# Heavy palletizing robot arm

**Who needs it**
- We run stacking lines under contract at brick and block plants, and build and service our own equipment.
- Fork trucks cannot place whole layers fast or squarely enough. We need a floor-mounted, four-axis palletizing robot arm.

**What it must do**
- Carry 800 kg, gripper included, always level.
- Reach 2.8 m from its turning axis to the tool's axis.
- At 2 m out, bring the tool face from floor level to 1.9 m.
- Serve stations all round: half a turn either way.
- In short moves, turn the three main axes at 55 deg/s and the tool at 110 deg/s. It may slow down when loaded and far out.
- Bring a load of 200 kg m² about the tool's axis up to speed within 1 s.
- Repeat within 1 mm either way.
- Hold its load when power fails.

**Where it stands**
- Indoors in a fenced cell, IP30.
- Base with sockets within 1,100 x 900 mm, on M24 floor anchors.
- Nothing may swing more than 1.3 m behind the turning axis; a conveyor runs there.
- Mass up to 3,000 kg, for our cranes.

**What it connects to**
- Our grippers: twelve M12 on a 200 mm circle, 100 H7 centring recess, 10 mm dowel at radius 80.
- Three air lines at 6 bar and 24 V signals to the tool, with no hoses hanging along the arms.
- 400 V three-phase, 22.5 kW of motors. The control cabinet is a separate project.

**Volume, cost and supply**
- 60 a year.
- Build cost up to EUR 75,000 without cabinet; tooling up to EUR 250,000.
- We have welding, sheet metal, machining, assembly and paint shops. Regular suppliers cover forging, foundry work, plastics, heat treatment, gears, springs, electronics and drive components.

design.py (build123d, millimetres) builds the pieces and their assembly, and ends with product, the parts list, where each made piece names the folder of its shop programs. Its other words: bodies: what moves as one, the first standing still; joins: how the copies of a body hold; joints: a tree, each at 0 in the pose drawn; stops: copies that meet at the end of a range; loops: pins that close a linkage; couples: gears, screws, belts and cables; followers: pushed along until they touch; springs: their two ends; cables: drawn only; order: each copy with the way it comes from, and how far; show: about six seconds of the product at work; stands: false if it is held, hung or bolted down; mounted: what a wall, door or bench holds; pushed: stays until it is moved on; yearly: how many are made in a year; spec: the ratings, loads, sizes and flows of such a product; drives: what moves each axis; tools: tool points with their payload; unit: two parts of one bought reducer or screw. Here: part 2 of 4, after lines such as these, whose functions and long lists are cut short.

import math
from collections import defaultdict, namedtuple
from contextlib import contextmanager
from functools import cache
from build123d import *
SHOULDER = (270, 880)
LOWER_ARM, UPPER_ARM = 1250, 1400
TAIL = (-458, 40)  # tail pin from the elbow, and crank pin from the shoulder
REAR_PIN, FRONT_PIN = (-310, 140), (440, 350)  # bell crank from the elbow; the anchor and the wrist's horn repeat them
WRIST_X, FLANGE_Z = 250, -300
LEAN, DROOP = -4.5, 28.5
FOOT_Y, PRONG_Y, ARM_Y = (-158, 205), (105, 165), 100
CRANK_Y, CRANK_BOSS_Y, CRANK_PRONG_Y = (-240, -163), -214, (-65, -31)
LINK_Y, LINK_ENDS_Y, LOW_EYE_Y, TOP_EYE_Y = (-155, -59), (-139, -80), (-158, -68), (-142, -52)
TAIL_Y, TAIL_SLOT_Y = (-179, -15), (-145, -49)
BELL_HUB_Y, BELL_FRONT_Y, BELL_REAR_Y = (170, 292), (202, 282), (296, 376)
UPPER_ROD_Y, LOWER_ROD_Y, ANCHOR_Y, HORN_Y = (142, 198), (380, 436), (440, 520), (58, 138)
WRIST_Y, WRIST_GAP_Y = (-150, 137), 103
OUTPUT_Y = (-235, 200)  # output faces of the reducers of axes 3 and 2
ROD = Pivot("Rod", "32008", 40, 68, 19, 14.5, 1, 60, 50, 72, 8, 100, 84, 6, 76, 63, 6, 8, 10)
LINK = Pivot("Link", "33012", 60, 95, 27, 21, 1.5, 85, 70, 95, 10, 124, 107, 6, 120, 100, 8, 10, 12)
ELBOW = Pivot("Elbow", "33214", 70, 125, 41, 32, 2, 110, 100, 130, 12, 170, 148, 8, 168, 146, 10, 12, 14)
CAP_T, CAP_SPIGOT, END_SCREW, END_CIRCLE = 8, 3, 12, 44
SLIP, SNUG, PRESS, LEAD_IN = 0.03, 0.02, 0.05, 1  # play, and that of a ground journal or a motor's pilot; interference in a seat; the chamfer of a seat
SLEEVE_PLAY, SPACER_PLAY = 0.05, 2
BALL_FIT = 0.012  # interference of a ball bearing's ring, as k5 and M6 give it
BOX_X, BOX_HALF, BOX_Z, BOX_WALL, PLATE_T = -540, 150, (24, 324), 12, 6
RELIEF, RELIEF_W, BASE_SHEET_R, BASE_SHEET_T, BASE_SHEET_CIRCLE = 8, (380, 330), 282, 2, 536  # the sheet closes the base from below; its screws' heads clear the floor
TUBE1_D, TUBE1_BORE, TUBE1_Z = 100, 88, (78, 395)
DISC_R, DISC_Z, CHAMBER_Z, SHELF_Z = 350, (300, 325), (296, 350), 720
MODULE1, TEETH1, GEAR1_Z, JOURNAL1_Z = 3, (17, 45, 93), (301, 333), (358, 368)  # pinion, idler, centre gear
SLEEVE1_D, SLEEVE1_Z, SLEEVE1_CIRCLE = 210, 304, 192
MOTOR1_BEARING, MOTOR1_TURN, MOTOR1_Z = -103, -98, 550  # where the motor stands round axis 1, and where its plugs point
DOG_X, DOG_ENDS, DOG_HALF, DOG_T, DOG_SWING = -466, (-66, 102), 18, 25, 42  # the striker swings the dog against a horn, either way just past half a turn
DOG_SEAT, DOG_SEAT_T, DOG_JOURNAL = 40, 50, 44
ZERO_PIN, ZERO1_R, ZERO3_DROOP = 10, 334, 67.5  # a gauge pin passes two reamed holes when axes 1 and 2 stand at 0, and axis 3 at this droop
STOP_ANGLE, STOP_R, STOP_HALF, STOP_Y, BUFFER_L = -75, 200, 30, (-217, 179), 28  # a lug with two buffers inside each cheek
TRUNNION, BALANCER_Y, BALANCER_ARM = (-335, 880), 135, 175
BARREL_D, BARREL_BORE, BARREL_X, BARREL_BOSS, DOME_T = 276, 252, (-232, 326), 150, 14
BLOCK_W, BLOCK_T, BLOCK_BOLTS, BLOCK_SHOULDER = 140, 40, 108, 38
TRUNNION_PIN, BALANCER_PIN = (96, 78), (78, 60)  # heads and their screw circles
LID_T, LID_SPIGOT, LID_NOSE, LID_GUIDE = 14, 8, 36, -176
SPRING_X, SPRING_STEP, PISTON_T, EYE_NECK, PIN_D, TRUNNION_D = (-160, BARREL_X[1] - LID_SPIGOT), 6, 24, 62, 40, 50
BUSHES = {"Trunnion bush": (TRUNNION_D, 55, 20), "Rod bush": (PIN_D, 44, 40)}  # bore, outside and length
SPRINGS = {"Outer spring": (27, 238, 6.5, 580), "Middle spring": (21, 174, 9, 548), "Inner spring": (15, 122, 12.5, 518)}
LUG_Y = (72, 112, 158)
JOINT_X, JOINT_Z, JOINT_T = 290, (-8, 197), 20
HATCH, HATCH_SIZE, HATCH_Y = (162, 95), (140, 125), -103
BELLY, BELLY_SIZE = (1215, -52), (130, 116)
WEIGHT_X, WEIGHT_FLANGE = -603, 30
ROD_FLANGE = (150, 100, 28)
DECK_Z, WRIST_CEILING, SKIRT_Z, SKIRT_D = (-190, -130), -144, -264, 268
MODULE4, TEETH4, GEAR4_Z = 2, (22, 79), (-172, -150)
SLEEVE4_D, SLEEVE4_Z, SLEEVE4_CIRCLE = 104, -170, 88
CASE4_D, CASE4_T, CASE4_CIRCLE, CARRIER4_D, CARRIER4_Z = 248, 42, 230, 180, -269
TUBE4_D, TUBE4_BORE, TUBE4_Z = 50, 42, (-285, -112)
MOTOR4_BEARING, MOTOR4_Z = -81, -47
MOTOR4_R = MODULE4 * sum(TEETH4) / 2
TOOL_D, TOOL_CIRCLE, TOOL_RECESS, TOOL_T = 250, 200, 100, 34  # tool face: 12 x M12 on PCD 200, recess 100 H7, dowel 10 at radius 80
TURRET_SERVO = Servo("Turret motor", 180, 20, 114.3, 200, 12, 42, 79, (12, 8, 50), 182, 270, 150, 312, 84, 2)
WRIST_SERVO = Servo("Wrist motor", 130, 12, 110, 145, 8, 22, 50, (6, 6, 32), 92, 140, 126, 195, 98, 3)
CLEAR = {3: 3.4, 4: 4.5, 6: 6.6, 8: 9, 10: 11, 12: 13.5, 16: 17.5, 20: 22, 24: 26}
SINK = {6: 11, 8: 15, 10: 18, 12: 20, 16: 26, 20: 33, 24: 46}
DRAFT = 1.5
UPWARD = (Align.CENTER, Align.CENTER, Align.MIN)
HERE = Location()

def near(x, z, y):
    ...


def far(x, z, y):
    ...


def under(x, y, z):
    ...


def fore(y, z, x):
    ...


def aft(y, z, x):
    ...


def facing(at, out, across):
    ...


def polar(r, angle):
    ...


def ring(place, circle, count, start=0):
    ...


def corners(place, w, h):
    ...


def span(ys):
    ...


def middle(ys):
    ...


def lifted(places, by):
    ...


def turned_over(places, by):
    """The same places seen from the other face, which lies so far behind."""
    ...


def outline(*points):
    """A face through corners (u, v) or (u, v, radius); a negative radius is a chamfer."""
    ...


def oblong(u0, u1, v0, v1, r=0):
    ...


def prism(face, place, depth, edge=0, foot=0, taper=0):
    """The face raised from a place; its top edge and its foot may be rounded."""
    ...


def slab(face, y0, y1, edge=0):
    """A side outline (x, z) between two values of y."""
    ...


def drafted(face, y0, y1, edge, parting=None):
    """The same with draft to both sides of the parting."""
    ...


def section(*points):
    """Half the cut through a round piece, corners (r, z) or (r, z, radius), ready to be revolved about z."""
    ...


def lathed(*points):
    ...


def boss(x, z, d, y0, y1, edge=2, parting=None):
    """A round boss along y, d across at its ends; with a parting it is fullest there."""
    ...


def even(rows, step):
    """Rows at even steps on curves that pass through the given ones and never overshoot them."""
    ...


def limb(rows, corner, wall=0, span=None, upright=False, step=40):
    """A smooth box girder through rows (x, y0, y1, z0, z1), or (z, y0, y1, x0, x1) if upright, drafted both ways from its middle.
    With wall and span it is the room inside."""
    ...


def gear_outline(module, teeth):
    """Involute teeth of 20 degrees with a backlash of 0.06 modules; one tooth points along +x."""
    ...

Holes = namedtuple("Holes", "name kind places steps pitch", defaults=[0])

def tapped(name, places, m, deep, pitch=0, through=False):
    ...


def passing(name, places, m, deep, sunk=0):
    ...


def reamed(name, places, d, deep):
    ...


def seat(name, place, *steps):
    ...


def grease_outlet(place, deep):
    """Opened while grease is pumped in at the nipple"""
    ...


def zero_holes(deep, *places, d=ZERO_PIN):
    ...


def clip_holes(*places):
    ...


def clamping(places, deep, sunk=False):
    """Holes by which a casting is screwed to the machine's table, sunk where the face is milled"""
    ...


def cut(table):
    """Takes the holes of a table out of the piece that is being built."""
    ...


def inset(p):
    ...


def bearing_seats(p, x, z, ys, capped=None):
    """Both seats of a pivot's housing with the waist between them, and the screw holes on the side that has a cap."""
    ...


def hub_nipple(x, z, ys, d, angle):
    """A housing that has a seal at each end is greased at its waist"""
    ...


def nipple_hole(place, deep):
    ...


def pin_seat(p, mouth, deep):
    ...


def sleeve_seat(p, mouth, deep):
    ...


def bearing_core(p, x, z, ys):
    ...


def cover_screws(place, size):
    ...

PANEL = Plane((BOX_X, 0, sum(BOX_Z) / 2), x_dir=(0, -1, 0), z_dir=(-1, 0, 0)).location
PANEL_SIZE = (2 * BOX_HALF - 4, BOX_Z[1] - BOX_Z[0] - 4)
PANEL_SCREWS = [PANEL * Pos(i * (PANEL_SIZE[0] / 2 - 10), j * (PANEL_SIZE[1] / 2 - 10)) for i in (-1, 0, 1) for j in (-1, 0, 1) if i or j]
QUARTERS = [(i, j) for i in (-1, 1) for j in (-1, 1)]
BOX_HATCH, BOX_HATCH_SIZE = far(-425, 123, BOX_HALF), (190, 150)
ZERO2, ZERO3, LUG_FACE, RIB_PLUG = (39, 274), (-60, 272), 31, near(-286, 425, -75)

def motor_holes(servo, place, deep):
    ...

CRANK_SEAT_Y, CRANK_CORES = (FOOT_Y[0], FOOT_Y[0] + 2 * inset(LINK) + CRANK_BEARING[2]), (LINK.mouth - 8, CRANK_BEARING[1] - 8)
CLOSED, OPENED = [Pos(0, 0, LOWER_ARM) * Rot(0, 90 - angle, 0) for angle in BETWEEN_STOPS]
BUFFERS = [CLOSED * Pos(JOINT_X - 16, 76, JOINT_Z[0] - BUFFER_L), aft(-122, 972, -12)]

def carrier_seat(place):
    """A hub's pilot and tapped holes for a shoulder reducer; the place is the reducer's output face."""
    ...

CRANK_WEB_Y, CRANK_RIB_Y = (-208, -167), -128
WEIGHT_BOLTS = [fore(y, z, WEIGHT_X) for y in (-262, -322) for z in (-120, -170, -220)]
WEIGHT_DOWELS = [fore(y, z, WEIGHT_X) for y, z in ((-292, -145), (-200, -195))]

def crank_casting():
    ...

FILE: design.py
def crank_holes():
    deep, hub = CRANK_Y[1] - CRANK_BOSS_Y, ring(near(0, 0, OUTPUT_Y[0]), 192, 6)
    return [*carrier_seat(near(0, 0, OUTPUT_Y[0])),
            seat("room for the pin's head", near(0, 0, OUTPUT_Y[0]), (LINK.head + 10, CRANK_BOSS_Y - OUTPUT_Y[0])),
            *pin_seat(LINK, near(0, 0, CRANK_BOSS_Y), deep), *pin_seat(LINK, near(*TAIL, CRANK_BOSS_Y), deep),
            *sleeve_seat(LINK, far(*TAIL, CRANK_PRONG_Y[1]), span(CRANK_PRONG_Y)),
            passing("counterweight bolts", lifted(WEIGHT_BOLTS, WEIGHT_FLANGE), 16, WEIGHT_FLANGE + 1),
            reamed("dowels", turned_over(WEIGHT_DOWELS, 0), 16, 21), zero_holes(16, Rot(0, -ZERO3_DROOP, 0) * near(*ZERO3, CRANK_WEB_Y[0])),
            tapped("zero plate screws", [near(x, z, CRANK_WEB_Y[0]) for x, z in ((-380, 70), (-354, 65), (-292, 56))], 6, 10),
            clamping([near(x, z, CRANK_WEB_Y[0]) for x, z in ((-240, 12), (-530, -62))], 82),
            clamping(hub, CRANK_Y[1] - OUTPUT_Y[0] + 1, True)]


def make_crank():
    with BuildPart() as crank:
        add(crank_casting())
        cut(crank_holes())
    return crank.part


# z, front x, outer y, x where the slant to the rear begins, rear x, y where the slant ends
WEIGHT_ROWS = [(-286, -618, -476, -672, -752, -358), (-222, -613, -550, -672, -838, -364), (-160, -610, -606, -672, -884, -370), (20, -607, -612, -672, -901, -374),
               (110, -562, -612, -668, -896, -370), (200, -522, -608, -664, -882, -360), (290, -518, -552, -704, -858, -340), (386, -518, -492, -704, -812, -318), (402, -522, -476, -700, -800, -314)]
WEIGHT_BACK, WEIGHT_TOP, WEIGHT_PAD = -165, WEIGHT_ROWS[-1][0], (-350, -170, -250, -86)
WEIGHT_DRAFT = math.tan(math.radians(2))
WEIGHT_EYES = [Pos(x, y, WEIGHT_TOP - 1 + (y - WEIGHT_BACK) * WEIGHT_DRAFT) * Rot(2, 0, 0) for x in (-570, -690) for y in (-255, -400)]
# The foundry pours no wall over 60, so the weight is a ribbed shell, a little fuller at the rear, with two steel plates sunk in its back
INFILL_T, INFILL_GAP, INFILL_SUNK, WEIGHT_WALL, WEIGHT_SLOT = 100, 3, 30, 38, 32
INFILL_Y = WEIGHT_BACK - 2 * INFILL_T
INFILL_MIDDLE = (-724, 84)
INFILL = far(*INFILL_MIDDLE, INFILL_Y)
INFILL_CORNERS = ((-658, -238, 12), (-654, 40, 60), (-566, 216, 60), (-564, 354, 12), (-776, 354, 20), (-838, 200, 200), (-858, 50, 200), (-842, -140, 100), (-770, -238, 20))
INFILL_SCREWS = [far(x, z, INFILL_Y) for x, z in ((-715, -182), (-800, 58), (-640, 298))]


def weight_plan(front, outer, slant, rear, shoulder):
    """The weight is drawn from the sand by its flat back."""
    lean, back = (WEIGHT_BACK - outer) * WEIGHT_DRAFT, WEIGHT_BACK + 4
    return outline((front, back), (rear, back), (rear + (back - shoulder) * WEIGHT_DRAFT, shoulder, 40), (slant - lean, outer, 24), (front - lean, outer, 20))


def weight_slot(z, front, outer, slant, rear, shoulder):
    """A slot between two ribs, from the pocket's floor into the slanted side."""
    floor, slope = INFILL_Y - INFILL_GAP, (shoulder - outer) / (slant - rear)
    x1, x0 = front - WEIGHT_WALL - 14, rear + (shoulder - floor) / slope + 1.4 * WEIGHT_WALL
    deep = min((x1 - x0 - 20) * slope, floor - outer - WEIGHT_WALL)
    mouth, end = oblong(x0, x1, -WEIGHT_SLOT / 2, WEIGHT_SLOT / 2, 8), oblong(x0 + deep / slope, x1 - 3, 3 - WEIGHT_SLOT / 2, WEIGHT_SLOT / 2 - 3, 6)
    return Solid.make_loft([(near(0, z, floor + 1) * mouth).outer_wire(), (near(0, z, floor - deep) * end).outer_wire()], ruled=True)


def weight_core(proud):
    """The pocket and its slots; the plates lie on three pads."""
    floor = INFILL_Y - INFILL_GAP
    with BuildPart() as core:
        add(prism(Face(infill_outline().outer_wire().offset_2d(INFILL_GAP)), far(*INFILL_MIDDLE, floor), WEIGHT_BACK - floor + proud, taper=-1))
        add([weight_slot(*row) for row in even(WEIGHT_ROWS, 16)[4:40:5]])
        add([place * lathed((0, -INFILL_GAP), (23, -INFILL_GAP), (20, 0), (0, 0)) for place in INFILL_SCREWS], mode=Mode.SUBTRACT)
    return core.part


@cache
def counterweight_casting():
    low, deep = WEIGHT_ROWS[0][0], 480
    ends = outline((WEIGHT_BACK, low + 1), (WEIGHT_BACK, WEIGHT_TOP - 1), (WEIGHT_BACK - deep, WEIGHT_TOP - 1 - deep * WEIGHT_DRAFT), (WEIGHT_BACK - deep, low + 1 + deep * WEIGHT_DRAFT))
    core = weight_core(1)
    with BuildPart() as weight:
        add(Solid.make_loft([(Pos(0, 0, z) * weight_plan(*row)).outer_wire() for z, *row in even(WEIGHT_ROWS, 16)]))
        add(prism(ends, Plane.YZ.offset(-1000).location, 600), mode=Mode.INTERSECT)
        add(prism(oblong(*WEIGHT_PAD, 14), Plane.YZ.offset(WEIGHT_X - 30).location, 30))
        add(core, mode=Mode.SUBTRACT)
    return weight.part


def counterweight_holes():
    return [tapped("crank bolts", WEIGHT_BOLTS, 16, 34), reamed("dowels", WEIGHT_DOWELS, 16, 21), tapped("lifting eyes", WEIGHT_EYES, 16, 28),
            tapped("plate screws", INFILL_SCREWS, 20, 36)]


def make_counterweight():
    with BuildPart() as weight:
        add(counterweight_casting())
        cut(counterweight_holes())
    return weight.part


def infill_outline():
    """Seen from the weight's back, about the plate's centre of mass."""
    return outline(*[(x - INFILL_MIDDLE[0], INFILL_MIDDLE[1] - z, r) for x, z, r in INFILL_CORNERS])


def infill_holes():
    top = Pos(0, 0, INFILL_T)
    return [passing("screw holes", [top * INFILL.inverse() * place for place in INFILL_SCREWS], 20, INFILL_T + 1, INFILL_SUNK), tapped("lifting eye", [top], 16, 30),
            clamping([top * Pos(x, y) for x, y in ((-40, -180), (-60, 170), (70, -60))], INFILL_T + 1)]


def make_weight_plate():
    with BuildPart() as plate:
        extrude(infill_outline(), INFILL_T, dir=(0, 0, 1))
        cut(infill_holes())
    return plate.part


LINK_PARTING, LINK_STEPS_Z = middle(LINK_Y), (1060, 520)
LINK_EYES = ((0, 0, LOW_EYE_Y), (0, LOWER_ARM, TOP_EYE_Y))
LINK_BOSS = LINK.boss + 2 * max(abs(y - LINK_PARTING) for y in TOP_EYE_Y) * math.tan(math.radians(DRAFT))
LINK_NIPPLES = [hub_nipple(x, z, (LINK_PARTING, LINK_PARTING), LINK_BOSS, angle) for (x, z, _), angle in zip(LINK_EYES, (200, 60))]


@cache
def drive_link_casting():
    """The bow is thick; it thins on the near side to enter the tail's fork, and on the far side to pass the balancer."""
    shape = outline((44, 36, 12), (-105, 250, 160), (-108, 850, 90), (-54, 932, 90), (-50, 1040, 90), (4, 1112, 200), (44, 1228, 12), (-52, 1268, 12), (-244, 960, 260), (-246, 250, 260), (-42, -22, 12))
    (y0, y1), (end0, end1), (z0, z1) = LINK_Y, LINK_ENDS_Y, LINK_STEPS_Z
    bow = outline((y0 - 1, -100), (y0 - 1, z0), (end0 + 10, z0 + 110), (end1 - 10, z0 + 110), (end1 - 10, 1400), (y1 + 1, 1400), (y1 + 1, z1), (end1 - 10, z1 - 110), (end1 - 10, -100))
    trough = outline((-78, 144, 12), (-144, 240, 160), (-152, 975, 60), (-90, 1040, 60), (-46, 1124, 12), (-74, 1154, 12), (-206, 945, 200), (-207, 262, 200), (-104, 126, 12))
    with BuildPart() as link:
        add(drafted(shape, *LINK_Y, 9) & prism(bow, Plane.YZ.offset(-300).location, 400))
        add(drafted(shape, *LINK_ENDS_Y, 9, LINK_PARTING))
        add(prism(trough, near(0, 0, y1 + 1), y1 - LINK_PARTING, 6, taper=3), mode=Mode.SUBTRACT)
        for x, z, ys in LINK_EYES:
            add(boss(x, z, LINK.boss, *ys, parting=LINK_PARTING))
            add(bearing_core(LINK, x, z, ys), mode=Mode.SUBTRACT)
        add(far(-103, 947, LINK_PARTING) * lathed((0, -50), (25, -50), (23, 0), (25, 50), (0, 50)), mode=Mode.SUBTRACT)
    return link.part


def drive_link_holes():
    return [*bearing_seats(LINK, *LINK_EYES[0]), *bearing_seats(LINK, *LINK_EYES[1]), *[nipple_hole(place, 24) for place in LINK_NIPPLES],
            clamping([near(x, z, LINK_Y[0]) for x, z in ((-75, 100), (-180, 330), (-180, 800), (-75, 1160))], span(LINK_Y) + 1)]


def make_drive_link():
    with BuildPart() as link:
        add(drive_link_casting())
        cut(drive_link_holes())
    return link.part


# ---- Upper arm: x runs from the elbow to the wrist ----
HOUSING_ROWS = [(-450, -175, -19, -12, 96), (-380, -175, -19, 14, 122), (-300, -166, -8, 28, 157), (-200, -130, 52, 36, 186), (-120, -100, 92, 24, 195), (-60, -97, 97, 8, 196), (270, -97, 97, 8, 196)]
FOREARM_ROWS = [(300, -90, 90, 24, 158), (450, -88, 88, 26, 161), (750, -79, 79, 6, 128), (810, -77, 77, -20, 121), (970, -72, 72, -20, 103),
                (1100, -69, 69, -31, 78), (1230, -84, 84, -44, 75), (1340, -96, 96, -54, 71), (1395, -96, 96, -58, 64)]
JOINT_SCREWS = [fore(y, 179, JOINT_X) for y in (-76, -38, 0, 38, 76)] + [fore(y, 7, JOINT_X) for y in (-76, -25, 25, 76)]
JOINT_DOWELS = [fore(y, 92, JOINT_X) for y in (-80, 80)]
HATCH_PLACE, BELLY_PLACE = near(*HATCH, HATCH_Y), under(BELLY[0], 0, BELLY[1])
HATCH_CLIP = facing((190, 52, 116), (0, -1, 0), (0, 0, 1))
ELBOW_NIPPLE, FOREARM_NIPPLE = hub_nipple(0, 0, (-ARM_Y, ARM_Y), ELBOW.boss, 215), hub_nipple(UPPER_ARM, 0, (-ARM_Y, ARM_Y), LINK.boss + 8, 45)


def joint_flange(x, t):
    return prism(oblong(-ARM_Y, ARM_Y, *JOINT_Z, 14), Plane.YZ.offset(x).location, t)


def joint_window():
    return prism(oblong(-62, 62, 42, 142, 16), Plane.YZ.offset(JOINT_X - 60).location, 140)


@cache
def elbow_housing_casting():
    w, h = HATCH_SIZE
    with BuildPart() as housing:
        add(limb(HOUSING_ROWS, 18, step=30))
        add(prism(oblong(-w / 2 - 6, w / 2 + 6, -h / 2 - 6, h / 2 + 6, 28), HATCH_PLACE * Pos(0, 0, -14), 14))
        add(prism(oblong(2, 70, 90, 145, 5), near(0, 0, -90), 12, 2))
        add(prism(oblong(-24, 24, -20, 20, 6), OPENED.inverse() * BUFFERS[1] * Pos(0, 0, BUFFER_L), 44, foot=3))  # meets the buffer
        add(limb(HOUSING_ROWS, 18, 13, (-335, 270), step=30), mode=Mode.SUBTRACT)
        add(prism(oblong(-36, 12, -12, 12, 5), HATCH_CLIP * Pos(0, 0, -38), 38))
        add(joint_flange(JOINT_X - 32, 32))
        add(joint_window(), mode=Mode.SUBTRACT)
        add(boss(0, 0, ELBOW.boss, -ARM_Y, ARM_Y))
        add(boss(*TAIL, LINK.boss, *TAIL_Y))
        add(slab(outline((-560, -60), (-352, -60), (-376, 60, 60), (-400, 160), (-560, 160)), *TAIL_SLOT_Y), mode=Mode.SUBTRACT)
        add(prism(oblong(20 - w / 2, w / 2 - 20, 20 - h / 2, h / 2 - 20, 24), HATCH_PLACE * Pos(0, 0, -30), 35), mode=Mode.SUBTRACT)
        add(prism(oblong(98, 215, -55, 55, 20), Pos(0, 0, -5), 40), mode=Mode.SUBTRACT)  # the harness comes in here
        add(bearing_core(ELBOW, 0, 0, (-ARM_Y, ARM_Y)), mode=Mode.SUBTRACT)
        add(boss(*TAIL, LINK.land - 8, TAIL_Y[0] - 5, TAIL_Y[1] + 5), mode=Mode.SUBTRACT)
    return housing.part


def elbow_housing_holes():
    return [*bearing_seats(ELBOW, 0, 0, (-ARM_Y, ARM_Y)),
            *pin_seat(LINK, near(*TAIL, TAIL_Y[0]), TAIL_SLOT_Y[0] - TAIL_Y[0]), *sleeve_seat(LINK, far(*TAIL, TAIL_Y[1]), TAIL_Y[1] - TAIL_SLOT_Y[1]),
            tapped("cover screws", cover_screws(HATCH_PLACE, HATCH_SIZE), 6, 11), clip_holes(HATCH_CLIP),
            nipple_hole(ELBOW_NIPPLE, 32), tapped("accessory holes", [near(x, 138, -102) for x in (14, 28)], 6, 10),
            *[tapped("accessory holes", [near(x, z, HOUSING_ROWS[-1][1])], m, 14, through=True) for x, z, m in ((-43, 112, 8), (-26, 125, 6))],
            tapped("forearm screws", JOINT_SCREWS, 12, 23), reamed("dowels", JOINT_DOWELS, 10, 16),
            clamping([near(x, z, -170) for x, z in ((-270, 100), (-40, 160), (50, 132), (246, 40), (246, 165))], 280)]


def make_elbow_housing():
    with BuildPart() as housing:
        add(elbow_housing_casting())
        cut(elbow_housing_holes())
    return housing.part


@cache
def forearm_casting():
    w, h = BELLY_SIZE
    with BuildPart() as arm:
        add(limb(FOREARM_ROWS, 18))
        add(prism(oblong(-w / 2, w / 2, -h / 2, h / 2, 22), BELLY_PLACE * Pos(0, 0, -24), 24))
        for x, z, half in ((572, 153, 66), (1046, 96, 52)):
            add(prism(oblong(x - 18, x + 18, -half, half, 8), Pos(0, 0, z - 16), 16, 3))
        add(limb(FOREARM_ROWS, 18, 12, (330, 1360)), mode=Mode.SUBTRACT)
        add(joint_flange(JOINT_X, JOINT_T))
        add(joint_window(), mode=Mode.SUBTRACT)
        add(prism(oblong(20 - w / 2, w / 2 - 20, 22 - h / 2, h / 2 - 22, 24), BELLY_PLACE * Pos(0, 0, -45), 50), mode=Mode.SUBTRACT)
        add(prism(oblong(1290, 1380, -58, 58, 14), Pos(0, 0, -80), 70), mode=Mode.SUBTRACT)  # the harness leaves here
        add(boss(UPPER_ARM, 0, LINK.boss + 8, -ARM_Y, ARM_Y))
        add(bearing_core(LINK, UPPER_ARM, 0, (-ARM_Y, ARM_Y)), mode=Mode.SUBTRACT)
    return arm.part


def forearm_holes():
    return [*bearing_seats(LINK, UPPER_ARM, 0, (-ARM_Y, ARM_Y)), nipple_hole(FOREARM_NIPPLE, 26),
            passing("flange screws", lifted(JOINT_SCREWS, JOINT_T), 12, JOINT_T + 1), reamed("dowels", turned_over(JOINT_DOWELS, 0), 10, 16),
            tapped("cover screws", cover_screws(BELLY_PLACE, BELLY_SIZE), 6, 11),
            clamping([near(x, z, -ARM_Y) for x, z in ((372, 52), (372, 132), (1310, -12), (1310, 44))], 2 * ARM_Y)]


def make_forearm():
    with BuildPart() as arm:
        add(forearm_casting())
        cut(forearm_holes())
    return arm.part


# ---- Levelling linkage ----
BELL_ROWS = [(-310, 302, 370, 98, 182), (-250, 292, 362, 70, 178), (-170, 238, 304, 38, 198), (-90, 208, 262, 2, 224), (0, 208, 258, 10, 251), (70, 208, 258, 72, 271), (236, 208, 258, 176, 319), (430, 210, 266, 296, 378)]


@cache
def bell_crank_casting():
    with BuildPart() as bell:
        add(limb(BELL_ROWS, 10, step=37))
        add(prism(outline((-50, 112, 14), (90, 112, 30), (352, 292, 8), (340, 326, 8), (-50, 214, 14)), near(0, 0, 226), 30, foot=5), mode=Mode.SUBTRACT)
        add(boss(*REAR_PIN, ROD.boss + 20, BELL_REAR_Y[0] - 60, BELL_REAR_Y[0] + 6, 4), mode=Mode.SUBTRACT)
        for p, at, ys in ((ELBOW, (0, 0), BELL_HUB_Y), (ROD, REAR_PIN, BELL_REAR_Y), (ROD, FRONT_PIN, BELL_FRONT_Y)):
            add(boss(*at, p.boss + 14 * (at == FRONT_PIN), *ys))
            add(bearing_core(p, *at, ys), mode=Mode.SUBTRACT)
    return bell.part


def bell_crank_holes():
    return [*bearing_seats(ELBOW, 0, 0, BELL_HUB_Y, far), *bearing_seats(ROD, *REAR_PIN, BELL_REAR_Y, near), *bearing_seats(ROD, *FRONT_PIN, BELL_FRONT_Y, far),
            clamping([near(x, z, 226) for x, z in ((-30, 130), (-30, 200), (100, 145), (300, 290))], 35), clamping([near(-200, 125, 240)], 110)]


def make_bell_crank():
    with BuildPart() as bell:
        add(bell_crank_casting())
        cut(bell_crank_holes())
    return bell.part


ROD_EYE, ROD_HALF = 80, UPPER_ARM / 2
LOWER_EYES = ((0, (LOWER_ROD_Y[0], LOWER_ROD_Y[1] - 2)), (LOWER_ARM, (LOWER_ROD_Y[0] + 2, LOWER_ROD_Y[1])))
ROD_JOINT = fore(middle(UPPER_ROD_Y), 0, ROD_HALF)
ROD_BOLTS, ROD_DOWELS = corners(ROD_JOINT, 112, 56), ring(ROD_JOINT, 112, 2)


@cache
def lower_rod_casting():
    y0, y1 = LOWER_ROD_Y
    right = [(30, 0, 7), (30, 55, 40), (19, 100, 60), (19, LOWER_ARM - 100, 60), (30, LOWER_ARM - 55, 40), (30, LOWER_ARM, 7)]
    with BuildPart() as rod:
        add(drafted(outline(*right, *[(-x, z, r) for x, z, r in right[::-1]]), y0 + 4, y1 - 4, 4))
        for z, ys in LOWER_EYES:
            add(boss(0, z, ROD_EYE, *ys, parting=(y0 + y1) / 2))
            add(boss(0, z, ROD.land - 8, y0 - 5, y1 + 5), mode=Mode.SUBTRACT)
    return rod.part


def lower_rod_holes():
    y0, y1 = LOWER_ROD_Y
    return [*pin_seat(ROD, near(0, 0, y0), y1 - y0 - 2), *pin_seat(ROD, far(0, LOWER_ARM, y1), y1 - y0 - 2),
            clamping([near(0, z, y0 + 4) for z in (75, 200, LOWER_ARM - 200, LOWER_ARM - 75)], 49)]


def make_lower_rod():
    with BuildPart() as rod:
        add(lower_rod_casting())
        cut(lower_rod_holes())
    return rod.part


@cache
def upper_rod_casting():
    """One half of the upper rod; the other is the same piece turned round."""
    (y0, y1), (h, w, t) = UPPER_ROD_Y, ROD_FLANGE
    y = (y0 + y1) / 2
    with BuildPart() as rod:
        add(drafted(oblong(0, ROD_HALF - 10, -28, 28, 7), y0 + 3, y1 - 3, 5))
        add(prism(outline((-10, -40), (233, -40), (65, 40), (-10, 40)), near(0, 0, y1), 7, taper=20), mode=Mode.SUBTRACT)
        add(boss(0, 0, ROD_EYE, y0, y1, parting=y))
        add(prism(outline((y, -h / 2), (y + w / 2, 2 - h / 2, 18), (y + w / 2, h / 2 - 2, 18), (y, h / 2), (y - w / 2, h / 2 - 2, 18), (y - w / 2, 2 - h / 2, 18)), Plane.YZ.offset(ROD_HALF - t).location, t))
        add(boss(0, 0, ROD.land - 8, y0 - 5, y1 + 5), mode=Mode.SUBTRACT)
    return rod.part


def upper_rod_holes():
    y0, y1 = UPPER_ROD_Y
    return [*pin_seat(ROD, near(0, 0, y0), y1 - y0), passing("flange bolts", ROD_BOLTS, 10, ROD_FLANGE[2] + 1), reamed("dowels", ROD_DOWELS, 10, 16),
            tapped("accessory holes", [near(50, z, y0 + 3) for z in (-12, 12)], 6, 10),
            clamping([near(x, z, y0 + 3) for x, z in ((80, -12), (170, 12), (525, -12), (630, 12))], 51)]


def make_upper_rod_half():
    with BuildPart() as rod:
        add(upper_rod_casting())
        cut(upper_rod_holes())
    return rod.part


# ---- Wrist: drawn round its pivot ----
AXIS4 = Pos(WRIST_X, 0, 0)
MOTOR4 = AXIS4 * Pos(*polar(MOTOR4_R, MOTOR4_BEARING), MOTOR4_Z)
CASE4_PLACES = ring(AXIS4 * under(0, 0, DECK_Z[0]), CASE4_CIRCLE, 10, 18 - MOTOR4_BEARING)
RIB_Y, WRIST_NIPPLE = 15, Pos(WRIST_X - 70, -20, DECK_Z[1])
CHEEK_CLIP = facing((106, WRIST_GAP_Y + 1, -44), (0, -1, 0), (0, 0, 1))
RIB_KNEE, RIB_SLANT, RIB_T = 214, 20, 13  # the rib turns away behind the motor, so that plugs and hoses pass it


def on_rib(back, z):
    return Pos(RIB_KNEE, RIB_Y) * Rot(0, 0, -RIB_SLANT) * near(-back, z, 0)


AIR_OUTLETS, USER_OUTLET = [on_rib(24, z) for z in (35, 3, -29)], on_rib(24, 85)
WRIST_OUTLET, PINION4_JOURNAL = MOTOR4 * near(0, -42, -WRIST_SERVO.flange / 2 - 3), (-128, -118)
ZERO4_D, ZERO4_Z = 6, (-254, -278)  # a gauge with two pins lines up the skirt and the flange


@cache
def wrist_casting():
    (y0, y1), (z0, z1) = WRIST_Y, DECK_Z
    horn = [(206, 176, 200), (326, 272, 120), (392, 366, 10), (484, 335, 10), (446, 245, 120), (466, 122, 40), (404, -10, 80), (390, -70, 60)]
    rise = (RIB_KNEE - 90) * math.tan(math.radians(RIB_SLANT))
    with BuildPart() as hood:
        add(slab(outline((112, z1 - 20, 8), (126, 20, 100), *horn, (390, z1 - 20, 8)), RIB_Y, y1 - 1, 5))
        add(prism(outline((RIB_Y - 5, 170), (RIB_Y, 177), (HORN_Y[0] + 4, 290, 40), (HORN_Y[0] + 4, 400), (RIB_Y - 5, 400)), Plane.YZ.offset(100).location, 420), mode=Mode.SUBTRACT)
        add(prism(outline((90, 0), (RIB_KNEE, 0), (RIB_KNEE, RIB_Y), (90, RIB_Y + rise)), Pos(0, 0, z1 - 30), 340), mode=Mode.SUBTRACT)
        add(slab(oblong(216, 374, z1 - 50, 164, 14), 0, WRIST_GAP_Y + 6), mode=Mode.SUBTRACT)
        add(prism(outline((90, RIB_Y + RIB_T + 1 + rise), (RIB_KNEE, RIB_Y + RIB_T + 1), (230, RIB_Y + RIB_T + 1), (230, WRIST_GAP_Y + 6), (90, WRIST_GAP_Y + 6)), Pos(0, 0, z1 - 30), 280), mode=Mode.SUBTRACT)
    m, cheek = WRIST_SERVO.flange / 2 + 3, [(-48, -42), (122, z0 + 8, 30)]
    with BuildPart() as wrist:
        add(prism(oblong(108, 392, y0 + 2, y1, 24), Pos(0, 0, z0 + 4), z1 - z0 - 4, 4, 4))
        add(slab(outline(*cheek, (360, z0 + 8, 6), (360, z1 + 6, 6), (128, z1 + 6, 62), (58, 22)), y0 + 4, -WRIST_GAP_Y - 1, 3))
        add(slab(outline(*cheek, (300, z0 + 8, 6), (300, 200, 20), (204, 166, 200), (-20, 28)), WRIST_GAP_Y + 1, y1 - 4, 3))
        add(hood.part)
        add(boss(0, 0, LINK.boss + 12, y0, -WRIST_GAP_Y))
        add(boss(0, 0, LINK.boss + 12, WRIST_GAP_Y, y1))
        add(boss(*FRONT_PIN, ROD.boss + 8, *HORN_Y))
        add(AXIS4 * lathed((0, z0 + 10), (0, z0), (CASE4_D / 2 + 2, z0), (CASE4_D / 2 + 3, SKIRT_Z), (SKIRT_D / 2, SKIRT_Z), (SKIRT_D / 2, z0 + 10)))
        add(prism(oblong(-m, m, -m, m, 14), MOTOR4 * Pos(0, 0, -103), 103, foot=6))
        add(AXIS4 * lathed((0, z1 - 5), (50, z1 - 5), (48, -119, 4), (0, -119)))
        # pockets in the far side of the horn, the gear chamber and the pinion's well
        add(prism(outline((390, 6, 5), (446, 125, 30), (440, 170, 10), (390, 170, 10)), near(0, 0, y1 + 5), y1 + 5 - RIB_Y - 18, 4), mode=Mode.SUBTRACT)
        add(prism(outline((252, 186, 4), (438, 186, 10), (426, 246, 60), (430, 284, 10), (372, 284, 30), (340, 256, 60)), near(0, 0, y1 + 5), y1 + 5 - HORN_Y[0] - 20, 3), mode=Mode.SUBTRACT)
        add(AXIS4 * lathed((0, z0 - 10), (88, z0 - 10), (88, WRIST_CEILING, 3), (28, WRIST_CEILING), (28, -110), (0, -110)), mode=Mode.SUBTRACT)
        add(MOTOR4 * lathed((0, 1), (50, 1), (50, -48, 10), (35, -74), (35, -80), (28, -80), (28, -131), (0, -131)), mode=Mode.SUBTRACT)
        add(boss(0, 0, LINK.land - 8, y0 - 5, y1 + 5), mode=Mode.SUBTRACT)
        add(bearing_core(ROD, *FRONT_PIN, HORN_Y), mode=Mode.SUBTRACT)
    return wrist.part


def wrist_holes():
    y0, y1 = WRIST_Y
    return [*pin_seat(LINK, near(0, 0, y0), -WRIST_GAP_Y - y0), *sleeve_seat(LINK, far(0, 0, y1), y1 - WRIST_GAP_Y), *bearing_seats(ROD, *FRONT_PIN, HORN_Y, near),
            seat("reducer pilot", AXIS4 * under(0, 0, DECK_Z[0]), (200, 8)),
            seat("gear bearing and tube seal", AXIS4 * under(0, 0, WRIST_CEILING), (78 + SNUG, 10), (ROD.mouth, 20)),
            tapped("reducer screws", CASE4_PLACES, 10, 21), clip_holes(CHEEK_CLIP),
            seat("motor spigot and pinion bearing", MOTOR4, (WRIST_SERVO.spigot, 6), (78 + SNUG, MOTOR4_Z - PINION4_JOURNAL[0] + 2)), motor_holes(WRIST_SERVO, MOTOR4, 16),
            tapped("air outlets", AIR_OUTLETS, 16, 14, 1.5, True), tapped("user socket", [USER_OUTLET], 20, 14, 1.5, True),
            tapped("grease nipple", [WRIST_NIPPLE], 6, 15, through=True), grease_outlet(WRIST_OUTLET, 22),
            tapped("accessory holes", [on_rib(78, z) for z in (-2, 14)], 6, RIB_T + 1, through=True), zero_holes(8, AXIS4 * far(0, ZERO4_Z[0], SKIRT_D / 2), d=ZERO4_D),
            clamping([near(x, z, RIB_Y) for x, z in ((420, 140), (404, 60))], 20), clamping([near(x, z, WRIST_GAP_Y) for x, z in ((85, 50), (100, -20), (250, 140), (345, -90))], 36),
            clamping([Pos(x, y, DECK_Z[1]) for x, y in ((372, -110), (140, -92), (126, 80))], 60)]


def make_wrist_housing():
    with BuildPart() as wrist:
        add(wrist_casting())
        cut(wrist_holes())
    return wrist.part


# ---- Balancer: x runs from the trunnions toward the lower arm ----
ALONG, LID_PILOT, FLANGE_R, GUIDE_CORE = fore(0, 0, 0), BARREL_BORE - 0.1, BARREL_D / 2 + 9, PIN_D - 4
LID, JACK_PORT = fore(0, 0, BARREL_X[1]), aft(0, 0, BARREL_X[0])
LID_SCREWS = ring(HERE, BARREL_D - 4, 12, 15)
TRUNNION_MOUTHS = (near(0, 0, -BARREL_BOSS), far(0, 0, BARREL_BOSS))


def barrel_room():
    (x0, x1), r = BARREL_X, BARREL_BORE / 2 - 2
    return ALONG * lathed((0, x0 + DOME_T), (80, x0 + DOME_T, 10), (r, x0 + 56, 16), (r, x1 + 1), (0, x1 + 1))


@cache
def barrel_casting():
    (x0, x1), r = BARREL_X, BARREL_D / 2
    with BuildPart() as barrel:
        add(ALONG * lathed((0, x0), (86, x0, 20), (r, x0 + 50, 30), (r, x1 - 42, 10), (FLANGE_R, x1 - 30, 4), (FLANGE_R, x1), (0, x1)))
        add(boss(0, 0, 96, -BARREL_BOSS, BARREL_BOSS, 3, 0))
        add(drafted(oblong(-73, 73, -73, 73, 33), 5 - BARREL_BOSS, BARREL_BOSS - 5, 6))
        add(prism(oblong(133, 272, 13, 87, 14), near(0, 0, -60), r - 58, 4, taper=DRAFT))
        add(barrel_room(), mode=Mode.SUBTRACT)
    return barrel.part


def barrel_holes():
    """A jack screw in place of the dome's plug moves the piston while the rod end is pinned or unpinned"""
    _, outside, length = BUSHES["Trunnion bush"]
    return [seat("lid pilot", LID, (BARREL_BORE, LID_SPIGOT + 2)), *[seat("trunnion bush", mouth, (outside, length + 1)) for mouth in TRUNNION_MOUTHS],
            tapped("lid screws", [LID * p for p in LID_SCREWS], 8, 20), tapped("jack screw", [JACK_PORT], 16, DOME_T + 1, 1.5, True)]


def make_balancer_barrel():
    with BuildPart() as barrel:
        add(barrel_casting())
        cut(barrel_holes())
    return barrel.part


def spring_steps(z, way):
    """From the outer spring's seat inward: each step centres one spring and seats the next."""
    return [(outside / 2 - wire - 1, z + way * SPRING_STEP * (k + up)) for k, (wire, outside, _, _) in enumerate(SPRINGS.values()) for up in (0, 1)]


def lid_seats():
    return [(LID_PILOT / 2, 0), (LID_PILOT / 2, 1 - LID_SPIGOT), (LID_PILOT / 2 - 1, -LID_SPIGOT), *spring_steps(-LID_SPIGOT, -1)]


@cache
def lid_casting():
    """It seats the springs and guides the rod in two bushes"""
    seats, r = lid_seats(), GUIDE_CORE / 2
    return lathed((r, LID_NOSE), (40, LID_NOSE), (44, LID_T, 6), (FLANGE_R - 0.5, LID_T, 2), (FLANGE_R, 0), *seats, (38, seats[-1][1], 3), (34, LID_GUIDE), (r, LID_GUIDE))


def lid_holes():
    _, outside, length = BUSHES["Rod bush"]
    return [*[seat("rod bush", mouth, (outside, length), (PIN_D + 2, (LID_NOSE - LID_GUIDE) / 2 + 1)) for mouth in (under(0, 0, LID_GUIDE), Pos(0, 0, LID_NOSE))],
            passing("lid screws", lifted(LID_SCREWS, LID_T), 8, LID_T + 1)]


def make_balancer_lid():
    with BuildPart() as lid:
        add(lid_casting())
        cut(lid_holes())
    return lid.part


BLOCK_DROP = TRUNNION[1] - SHELF_Z
BLOCK_TOP = [Pos(side * BLOCK_BOLTS / 2, BLOCK_SHOULDER, BLOCK_T / 2) * Rot(-90, 0, 0) for side in (-1, 1)]
BLOCK_SOLE, BLOCK_RAW, BOLT_SEAT = Pos(0, -BLOCK_DROP, BLOCK_T / 2) * Rot(90, 0, 0), 2.5, 30


@cache
def trunnion_block_casting():
    w, r, low, high = BLOCK_W / 2, TRUNNION_D / 2 - 4, -BLOCK_DROP - BLOCK_RAW, BLOCK_SHOULDER + BLOCK_RAW
    with BuildPart() as block:
        add(prism(outline((-w, low), (w, low), (w, high), (-w, high)), HERE, BLOCK_T - 2, taper=DRAFT))
        add(lathed((r, 0), (51, 0), (50, BLOCK_T, 1), (r, BLOCK_T)))
        Cylinder(r, 3 * BLOCK_T, mode=Mode.SUBTRACT)
    return block.part


def trunnion_block_holes():
    face = Pos(0, 0, BLOCK_T)
    return [seat("pin seat", face, (TRUNNION_D, BLOCK_T + 1)), tapped("pin screws", ring(face, TRUNNION_PIN[1], 4, 45), 8, 18),
            passing("foot bolts", BLOCK_TOP, 16, BLOCK_DROP + BLOCK_SHOULDER + 1), reamed("dowel", [BLOCK_SOLE], 16, 21)]

def make_trunnion_block():
    with BuildPart() as block:
        add(trunnion_block_casting())
        split(bisect_by=Plane(BLOCK_SOLE), keep=Keep.BOTTOM)
        with Locations(*BLOCK_TOP):
            Cylinder(BOLT_SEAT / 2, BLOCK_RAW, align=UPWARD, mode=Mode.SUBTRACT)
        cut(trunnion_block_holes())
    return block.part


def shaft_outline(head, head_t, crown, steps):
    """A flanged pin with its head on z = 0; steps are (diameter, depth, radius at its root, lead-in) of the shank."""
    top = [(0, head_t + crown[1]), (crown[0] / 2 - 2, head_t + crown[1]), (crown[0] / 2, head_t + crown[1] - 2), (crown[0] / 2, head_t)] if crown else [(0, head_t)]
    points, z = top + [(head / 2 - 1, head_t), (head / 2, head_t - 1), (head / 2, 0)], 0
    for d, deep, root, lead in steps:
        r = d / 2
        points += [(r, z, root) if root else (r, z), (r, 2 * lead - deep), (r - lead, -deep)]
        z = -deep
    return points + [(0, z)]


def sleeve_length(p, housing, prong):
    return inset(p) + prong[1] - housing[1] - p.washer - 2


ELBOW_SLEEVE = BELL_HUB_Y[0] - ARM_Y + 2 * inset(ELBOW)
FORK_SLEEVE = sleeve_length(LINK, TOP_EYE_Y, (TAIL_SLOT_Y[1], TAIL_Y[1]))
# family, crown of the head, y of the head, of the first bearing's housing face and of the end washer
PINS = {"Rod pin": (ROD, (40, 5), UPPER_ROD_Y[0], BELL_FRONT_Y[0], BELL_FRONT_Y[1] - inset(ROD)),
        "Crank pin": (LINK, None, CRANK_BOSS_Y, CRANK_SEAT_Y[0], CRANK_SEAT_Y[1] - inset(LINK)),
        "Link pin": (LINK, None, CRANK_BOSS_Y, LOW_EYE_Y[0], LOW_EYE_Y[1] - inset(LINK) + FORK_SLEEVE),
        "Tail pin": (LINK, None, TAIL_Y[0], TOP_EYE_Y[0], TOP_EYE_Y[1] - inset(LINK) + FORK_SLEEVE),
        "Wrist shaft": (LINK, (76, 9), WRIST_Y[0], -ARM_Y, ARM_Y - inset(LINK) + FORK_SLEEVE),
        "Elbow shaft": (ELBOW, (122, 10), -PRONG_Y[1], -ARM_Y, BELL_HUB_Y[1] - inset(ELBOW))}
SPACERS = {"Rod spacer": (ROD, span(HORN_Y)), "Link spacer": (LINK, span(LOW_EYE_Y)), "Wrist spacer": (LINK, 2 * ARM_Y),
           "Elbow spacer": (ELBOW, 2 * ARM_Y), "Bell crank spacer": (ELBOW, span(BELL_HUB_Y))}


def pin_length(name):
    return PINS[name][4] - PINS[name][2] - 1


def pin_steps(name):
    """The land on which the seal runs, and the journal: the inner rings slide onto it and are clamped endwise. Its root has their corner's radius."""
    p, _, head, housing, _ = PINS[name]
    return [(p.land - SLIP, housing - head + inset(p), 0, LEAD_IN), (p.bore - SNUG, pin_length(name), p.corner, 1.5)]


def pin_outline(name):
    p, crown = PINS[name][:2]
    return shaft_outline(p.head, p.head_t, crown, pin_steps(name))


def end_screws(p, face):
    """The elbow's washer bears 45 kN of thrust, 72 kN in a hard stop, and has four screws."""
    return ring(face, END_CIRCLE, 4) if p is ELBOW else [face]


def pin_holes(name):
    p, crown = PINS[name][:2]
    table = [passing("head screws", ring(Pos(0, 0, p.head_t), p.head_circle, 4, 45), p.head_screw, p.head_t + 1),
             tapped("end screws", end_screws(p, under(0, 0, -pin_length(name))), END_SCREW, 28)]
    return table + [tapped("puller", [Pos(0, 0, p.head_t + (crown[1] if crown else 0))], 10, 15)] * name.endswith("pin")


def turned(points, table=()):
    with BuildPart() as piece:
        revolve(section(*points), Axis.Z)
        cut(table)
    return piece.part


def make_pin(name):
    return turned(pin_outline(name), pin_holes(name))


def tube_outline(outside, inside, length, z=0, edge=0.5):
    a, b = inside / 2, outside / 2
    return [(a + edge, z), (b - edge, z), (b, z + edge), (b, z + length - edge), (b - edge, z + length), (a + edge, z + length), (a, z + length - edge), (a, z + edge)]


def spacer_length(name):
    p, housing = SPACERS[name]
    return housing - 2 * inset(p) - 2 * p.width


def spacer_outline(name, stock=0):
    """Its collar lies in the housing's waist and keeps it in line for the pin. It is turned long, and its ends are ground
    to the gap that is measured between the inner rings of its own pivot, less 0.03 for the preload."""
    p, z0, z1 = SPACERS[name][0], -stock, spacer_length(name) + stock
    bore, nose, collar = p.bore / 2 + 0.1, p.bore / 2 + 5, (p.waist - SPACER_PLAY) / 2
    half = [(bore, 1 + stock), (bore + 1 + stock, 0), (nose, 0), (nose, 2 + stock), (collar - 1, 2 + stock), (collar, 3 + stock)]
    return [(r, z0 + z) for r, z in half] + [(r, z1 - z) for r, z in half[::-1]]


def make_spacer(name):
    return turned(spacer_outline(name))


SLEEVES = {"Fork sleeve": (LINK, FORK_SLEEVE), "Elbow sleeve": (ELBOW, ELBOW_SLEEVE)}


def sleeve_outline(name):
    p, length = SLEEVES[name]
    return tube_outline(p.land - SLEEVE_PLAY, p.bore + 0.1, length, edge=LEAD_IN)


def make_sleeve(name):
    return turned(sleeve_outline(name))


def washer_outline(p):
    r = p.land / 2 - 1
    return [(0, 0), (r - 0.5, 0), (r, 0.5), (r, p.washer - 1), (r - 1, p.washer), (0, p.washer)]


def washer_holes(p):
    return [Holes("end screws", "countersink", end_screws(p, Pos(0, 0, p.washer)), [(CLEAR[END_SCREW], p.washer + 1)])]


def make_end_washer(p):
    return turned(washer_outline(p), washer_holes(p))


def cap_outline(p):
    r, pilot = p.boss / 2 - 1, (p.mouth - 0.1) / 2
    return [(0, CAP_T), (r - 2, CAP_T), (r, CAP_T - 2), (r, 0), (pilot, 0), (pilot, 0.5 - CAP_SPIGOT), (pilot - 0.5, -CAP_SPIGOT), (pilot - 5, -CAP_SPIGOT), (pilot - 5, 1), (0, 1)]


def cap_table(p):
    return [passing("cap screws", ring(Pos(0, 0, CAP_T), p.cap_circle, 4, 45), p.cap_screw, CAP_T + 1), tapped("grease nipple", [Pos(0, 0, CAP_T)], 6, CAP_T, through=True)]


def make_cap(p):
    return turned(cap_outline(p), cap_table(p))


PLAIN_PINS = {"Trunnion pin": (*TRUNNION_PIN, (58, 7), BLOCK_T + 21, TRUNNION_D - SLIP), "Balancer pin": (*BALANCER_PIN, None, OUTPUT_Y[1] - 3 - LUG_Y[0], PIN_D - SLIP)}
ROD_LENGTH = SHOULDER[0] - TRUNNION[0] - BALANCER_ARM - EYE_NECK - SPRING_X[0]
ROD_END_THREAD, PLAIN_HEAD_T, NIPPLE_SEAT = (27, 2), 10, 7


def plain_pin_outline(name):
    head, _, crown, length, d = PLAIN_PINS[name]
    points = shaft_outline(head, PLAIN_HEAD_T, crown, [(d, length, 0, LEAD_IN)])
    return [(0, NIPPLE_SEAT), (10, NIPPLE_SEAT), (10, points[0][1]), *points[1:]] if crown else points


def plain_pin_holes(name):
    """A trunnion is greased through its pin, from a sunk nipple."""
    _, circle, crown, length, _ = PLAIN_PINS[name]
    return [passing("head screws", ring(Pos(0, 0, PLAIN_HEAD_T), circle, 4, 45), 8, PLAIN_HEAD_T + 1)] + [nipple_hole(Pos(0, 0, NIPPLE_SEAT), NIPPLE_SEAT + length)] * bool(crown)


def make_plain_pin(name):
    return turned(plain_pin_outline(name), plain_pin_holes(name))


def piston_outline():
    steps, r = spring_steps(0, 1), PIN_D / 2 + 0.05
    top = steps[-1][1]
    return [(11, -PISTON_T), (84, -PISTON_T), (119, -14), (119, 0), *steps, (r + 1, top), (r, top - 1), (r, 0), (11, 0)]


def make_balancer_piston():
    return turned(piston_outline())


def balancer_rod_holes():
    return [tapped("piston screw", [under(0, 0, 0)], 20, 42), tapped("rod end", [Pos(0, 0, ROD_LENGTH)], ROD_END_THREAD[0], 48, ROD_END_THREAD[1])]


def make_balancer_rod():
    with BuildPart() as rod:
        Cylinder(PIN_D / 2, ROD_LENGTH, align=UPWARD)
        cut(balancer_rod_holes())
    return rod.part


BALANCER_EYE = Vector(SHOULDER[0], BALANCER_Y, SHOULDER[1]) + Vector(-BALANCER_ARM, 0, 0).rotate(Axis.Y, LEAN)
PULL = BALANCER_EYE - Vector(TRUNNION[0], BALANCER_Y, TRUNNION[1])
PISTON_X = PULL.length - EYE_NECK - ROD_LENGTH


def spring_seat(name):
    return SPRING_X[1] - SPRING_STEP * list(SPRINGS).index(name)


def spring_length(name):
    return 2 * spring_seat(name) - SPRING_X[1] - PISTON_X


def make_spring(name):
    wire, outside = SPRINGS[name][:2]
    with BuildPart() as spring:
        Cylinder(outside / 2, spring_length(name), align=UPWARD)
        Cylinder(outside / 2 - wire, spring_length(name), align=UPWARD, mode=Mode.SUBTRACT)
    return spring.part


def stop_dog_outline():
    with BuildSketch() as dog:
        Circle(35)
        add(oblong(*DOG_ENDS, -DOG_HALF, DOG_HALF, 8))
        fillet([v for v in dog.vertices() if abs(v.X) < 35 and abs(v.Y) > 1], 12)
        Circle(DOG_JOURNAL / 2 + 0.4, mode=Mode.SUBTRACT)
    return dog.sketch


def make_stop_dog():
    with BuildPart() as dog:
        extrude(stop_dog_outline(), amount=DOG_T)
    return dog.part


DOG_ROOM = DOG_T + 0.5


def stop_pin_outline():
    return shaft_outline(62, 12, None, [(DOG_JOURNAL, DOG_ROOM, 0, 0.25), (DOG_SEAT + 0.08, DOG_ROOM + DOG_SEAT_T, 0, LEAD_IN)])


def make_stop_pin():
    return turned(stop_pin_outline())


# ---- Gears and tubes of axes 1 and 4; heights are those of the turret and the wrist ----
def tip(module, teeth):
    return module * (teeth + 2) / 2


def geared(points, module, teeth, zs, table=(), keyway=None):
    with BuildPart() as gear:
        revolve(section(*points), Axis.Z)
        extrude(Pos(0, 0, zs[0]) * (Face(Wire.make_circle(tip(module, teeth) + 5)) - gear_outline(module, teeth)), amount=span(zs), dir=(0, 0, 1), mode=Mode.SUBTRACT)
        if keyway:
            width, reach, z0, z1 = keyway
            extrude(Pos(0, 0, z0) * oblong(0, reach, -width / 2, width / 2), amount=z1 - z0, dir=(0, 0, 1), mode=Mode.SUBTRACT)
        cut(table)
    return gear.part


def key_reach(servo):
    return servo.shaft / 2 + servo.key[1] * 0.45


PINION1_SEAT, PINION4_SEAT = MOTOR1_Z - TURRET_SERVO.shaft_l, MOTOR4_Z - WRIST_SERVO.shaft_l
PINION_WEB = 18
SMALL_HUB, LARGE_HUB, IDLER_SEAT = 60.025, 150.04, 52 - BALL_FIT  # the thin bearings are pressed onto their hubs on the bench, and slide into their housings
PINION1_KEYWAY = (TURRET_SERVO.key[0], key_reach(TURRET_SERVO), PINION1_SEAT + 14, MOTOR1_Z - 7)
PINION4_KEYWAY = (WRIST_SERVO.key[0], key_reach(WRIST_SERVO), PINION4_SEAT + 6, MOTOR4_Z - 7)


def socket_outline(servo, seat_z, top, foot):
    """The inside of a pinion: the motor shaft's socket, and a counterbore from the other end for the screw that holds it."""
    r, m = servo.shaft / 2, servo.screw
    return [(r + 1, top), (r, top - 1), (r, seat_z), (CLEAR[m] / 2, seat_z), (CLEAR[m] / 2, seat_z - PINION_WEB), (SINK[m] / 2, seat_z - PINION_WEB), (SINK[m] / 2, foot)]


def pinion_outline(servo, r, zs, neck, journal, seat_z, top):
    """Teeth, a neck, and the journal of the bearing that takes their force off the motor's shaft."""
    (z0, z1), hub = zs, SMALL_HUB / 2
    return [(r, z0), (r, z1), (neck, z1), (neck, journal[0] - 2), (hub - 1, journal[0] - 2), (hub, journal[0] - 1), (hub, journal[1]), (32, journal[1]), (32, top - 1), (31, top),
            *socket_outline(servo, seat_z, top, z0)]


def turret_pinion_outline():
    return pinion_outline(TURRET_SERVO, tip(MODULE1, TEETH1[0]), GEAR1_Z, 20.5, JOURNAL1_Z, PINION1_SEAT, PINION1_KEYWAY[3])


def make_turret_pinion():
    return geared(turret_pinion_outline(), MODULE1, TEETH1[0], GEAR1_Z, keyway=PINION1_KEYWAY)


def wrist_pinion_outline():
    return pinion_outline(WRIST_SERVO, tip(MODULE4, TEETH4[0]), GEAR4_Z, 19, PINION4_JOURNAL, PINION4_SEAT, PINION4_KEYWAY[3])


def make_wrist_pinion():
    return geared(wrist_pinion_outline(), MODULE4, TEETH4[0], GEAR4_Z, keyway=PINION4_KEYWAY)


def idler_outline():
    (z0, z1), r, seat_r = GEAR1_Z, tip(MODULE1, TEETH1[1]), IDLER_SEAT / 2
    return [(r, z0), (r, z1), (26.5, z1), (seat_r, z1 - 0.5), (seat_r, z1 - 15), (23, z1 - 15), (23, z0 + 15), (seat_r, z0 + 15), (seat_r, z0 + 0.5), (26.5, z0)]


def make_idler():
    return geared(idler_outline(), MODULE1, TEETH1[1], GEAR1_Z)


def idler_pin_outline():
    r, journal, z0, z1 = (25 - SLIP) / 2, (25 + BALL_FIT) / 2, CHAMBER_Z[0] - 17, CHAMBER_Z[1] + 12
    return [(0, z0), (r - 1, z0), (r, z0 + 1), (r, CHAMBER_Z[0] - 2), (16, CHAMBER_Z[0] - 2), (16, GEAR1_Z[0]), (journal, GEAR1_Z[0]), (journal, GEAR1_Z[1]), (r, GEAR1_Z[1] + 1), (r, z1 - 1), (r - 1, z1), (0, z1)]


def make_idler_pin():
    return turned(idler_pin_outline())


def idler_spacer_outline():
    return tube_outline(32, 25.2, CHAMBER_Z[1] - GEAR1_Z[1], GEAR1_Z[1])


def make_idler_spacer():
    return turned(idler_spacer_outline())


def centre_gear_outline(r, zs, sleeve_d, sleeve_z, hub, shoulder_z, top, bore):
    return [(sleeve_d / 2 + 0.05, zs[0]), (r, zs[0]), (r, zs[1]), (hub / 2 + 3, zs[1]), (hub / 2 + 3, shoulder_z), (hub / 2, shoulder_z), (hub / 2, top - 1), (hub / 2 - 1, top),
            (bore / 2, top), (bore / 2, sleeve_z), (sleeve_d / 2 + 0.05, sleeve_z)]


def turret_gear_outline():
    return centre_gear_outline(tip(MODULE1, TEETH1[2]), GEAR1_Z, SLEEVE1_D, SLEEVE1_Z, LARGE_HUB, CHAMBER_Z[1], CHAMBER_Z[1] + 12, 112)


def turret_gear_holes():
    return [passing("sleeve screws", ring(Pos(0, 0, GEAR1_Z[1]), SLEEVE1_CIRCLE, 6), 8, span(GEAR1_Z))]


def make_turret_gear():
    return geared(turret_gear_outline(), MODULE1, TEETH1[2], GEAR1_Z, turret_gear_holes())


def wrist_gear_outline():
    return centre_gear_outline(tip(MODULE4, TEETH4[1]), GEAR4_Z, SLEEVE4_D, SLEEVE4_Z, SMALL_HUB, WRIST_CEILING, WRIST_CEILING + 9, 52)


def wrist_gear_holes():
    return [passing("sleeve screws", ring(Pos(0, 0, GEAR4_Z[1]), SLEEVE4_CIRCLE, 6), 6, span(GEAR4_Z), 7)]


def make_wrist_gear():
    return geared(wrist_gear_outline(), MODULE4, TEETH4[1], GEAR4_Z, wrist_gear_holes())


TUBES = {"Base tube": (TUBE1_D + 0.1, TUBE1_BORE, TUBE1_Z), "Wrist tube": (TUBE4_D + 0.06, TUBE4_BORE, TUBE4_Z)}  # with the interference that seals them


def cable_tube_outline(name):
    outside, inside, zs = TUBES[name]
    return tube_outline(outside, inside, span(zs), zs[0], LEAD_IN)


def make_cable_tube(name):
    return turned(cable_tube_outline(name))


# ---- Tool flange ----
FLANGE_SCREWS = [under(0, 0, FLANGE_Z) * Pos(*polar(72, group + k * 20)) for group in (0, 120, 240) for k in range(4)]
FLANGE_OUTLET, DRAIN_Z = under(-38, 0, FLANGE_Z + 10), CARRIER4_Z - 2


def tool_flange_outline():
    z0, z1, r = FLANGE_Z, FLANGE_Z + TOOL_T, TOOL_D / 2
    return [(TOOL_RECESS / 2 + 1, z0), (r - 1, z0), (r, z0 + 1), (r, z0 + 8), (r + 5, z0 + 8), (r + 6, z0 + 9), (r + 6, z1 - 1), (r + 5, z1), (CARRIER4_D / 2 + 0.05, z1),
            (CARRIER4_D / 2 + 0.05, CARRIER4_Z), (46, CARRIER4_Z), (46, DRAIN_Z), (TUBE4_D / 2 + 1, DRAIN_Z), (TUBE4_D / 2, DRAIN_Z - 1), (TUBE4_D / 2, TUBE4_Z[0]), (TUBE4_BORE / 2, TUBE4_Z[0]),
            (TUBE4_BORE / 2, z0 + 10), (TOOL_RECESS / 2, z0 + 10), (TOOL_RECESS / 2, z0 + 1)]


def tool_flange_holes():
    face = under(0, 0, FLANGE_Z)
    return [tapped("tool screws", ring(face, TOOL_CIRCLE, 12), 12, 18), reamed("tool dowel", [face * Pos(*polar(80, 90))], 10, 10),
            passing("carrier screws", FLANGE_SCREWS, 10, TOOL_T, 11), grease_outlet(FLANGE_OUTLET, 21),
            zero_holes(10, far(0, ZERO4_Z[1], TOOL_D / 2 + 6), d=ZERO4_D), clamping(ring(face, 228, 3, 15), TOOL_T + 1)]


def make_tool_flange():
    return turned(tool_flange_outline(), tool_flange_holes())


# ---- Sheet pieces and the board ----
COVER_SHEET = 3
BIG_SOCKETS, BIG_CUTOUT, BIG_SCREWS = [(18, -38), (82, -38)], (36, 112), (32, 130)  # heavy-duty connector size 24B
AIR_PORTS, SPARE_PORTS, USER_PORT = [(-36, 82), (0, 82), (36, 82)], [(-54, 50), (-18, 50)], (84, 78)
BOARD_AT, BOARD_SIZE, BOARD_T, STANDOFF = (-25, 0), (60, 70), 1.6, 10
BOARD_INLET, BOARD_OUTLET, POLE_PITCH = (-12, -22), (-7, 20), 2.5  # first pads of its plugs
BATTERY_AT, BATTERY_EARS = (38, 0), 76
PANEL_FACE = Pos(0, 0, PLATE_T)
BOARD_HOLES = [(i * (BOARD_SIZE[0] / 2 - 5), j * (BOARD_SIZE[1] / 2 - 5)) for i, j in QUARTERS]
BATTERY_HOLES = [(BATTERY_AT[0], BATTERY_AT[1] + j * BATTERY_EARS / 2) for j in (-1, 1)]


def cover_outline(size):
    with BuildSketch() as cover:
        RectangleRounded(*size, 22)
        with GridLocations(size[0] - 30, size[1] - 30, 2, 2):
            Circle(CLEAR[6] / 2, mode=Mode.SUBTRACT)
    return cover.sketch


def make_cover(size):
    with BuildPart() as cover:
        extrude(cover_outline(size), amount=COVER_SHEET)
    return cover.part


def base_sheet_outline():
    with BuildSketch() as sheet:
        Circle(BASE_SHEET_R)
        with GridLocations(RELIEF_W[0] + 96, RELIEF_W[1] + 96, 2, 2):
            Rectangle(100, 100, mode=Mode.SUBTRACT)  # clears the feet by 2
        with PolarLocations(BASE_SHEET_CIRCLE / 2, 8, 22.5):
            Circle(CLEAR[4] / 2, mode=Mode.SUBTRACT)
    return sheet.sketch


def make_base_sheet():
    with BuildPart() as sheet:
        extrude(base_sheet_outline(), amount=BASE_SHEET_T)
    return sheet.part


def battery_cover_holes():
    spots = [(BOARD_AT[0] + x, BOARD_AT[1] + y) for x, y in BOARD_HOLES] + BATTERY_HOLES
    return [tapped("board and battery", [PANEL_FACE * Pos(*p) for p in spots], 3, PLATE_T, through=True)]


def make_battery_cover():
    """The battery and its board come out with it, and its hatch lets a hand reach the back of the connector plate"""
    with BuildPart() as cover:
        extrude(cover_outline(BOX_HATCH_SIZE), amount=PLATE_T)
        cut(battery_cover_holes())
    return cover.part


def connector_plate_outline():
    with BuildSketch() as plate:
        RectangleRounded(*PANEL_SIZE, 6)
        with Locations(*[PANEL.inverse() * p for p in PANEL_SCREWS]):
            Circle(CLEAR[6] / 2, mode=Mode.SUBTRACT)
        with Locations(*BIG_SOCKETS):
            RectangleRounded(*BIG_CUTOUT, 2, mode=Mode.SUBTRACT)
    return plate.sketch


def connector_plate_holes():
    def at(spots):
        return [PANEL_FACE * Pos(*p) for p in spots]
    return [tapped("socket screws", [c for p in at(BIG_SOCKETS) for c in corners(p, *BIG_SCREWS)], 4, PLATE_T, through=True),
            tapped("air ports", at(AIR_PORTS + SPARE_PORTS), 16, PLATE_T, 1.5, True), tapped("user socket", at([USER_PORT]), 20, PLATE_T, 1.5, True)]


def make_connector_plate():
    with BuildPart() as plate:
        extrude(connector_plate_outline(), amount=PLATE_T)
        cut(connector_plate_holes())
    return plate.part


def make_battery_board():
    with BuildPart() as board:
        with BuildSketch():
            Rectangle(*BOARD_SIZE)
            with Locations(*BOARD_HOLES):
                Circle(1.6, mode=Mode.SUBTRACT)
        extrude(amount=BOARD_T)
    return board.part
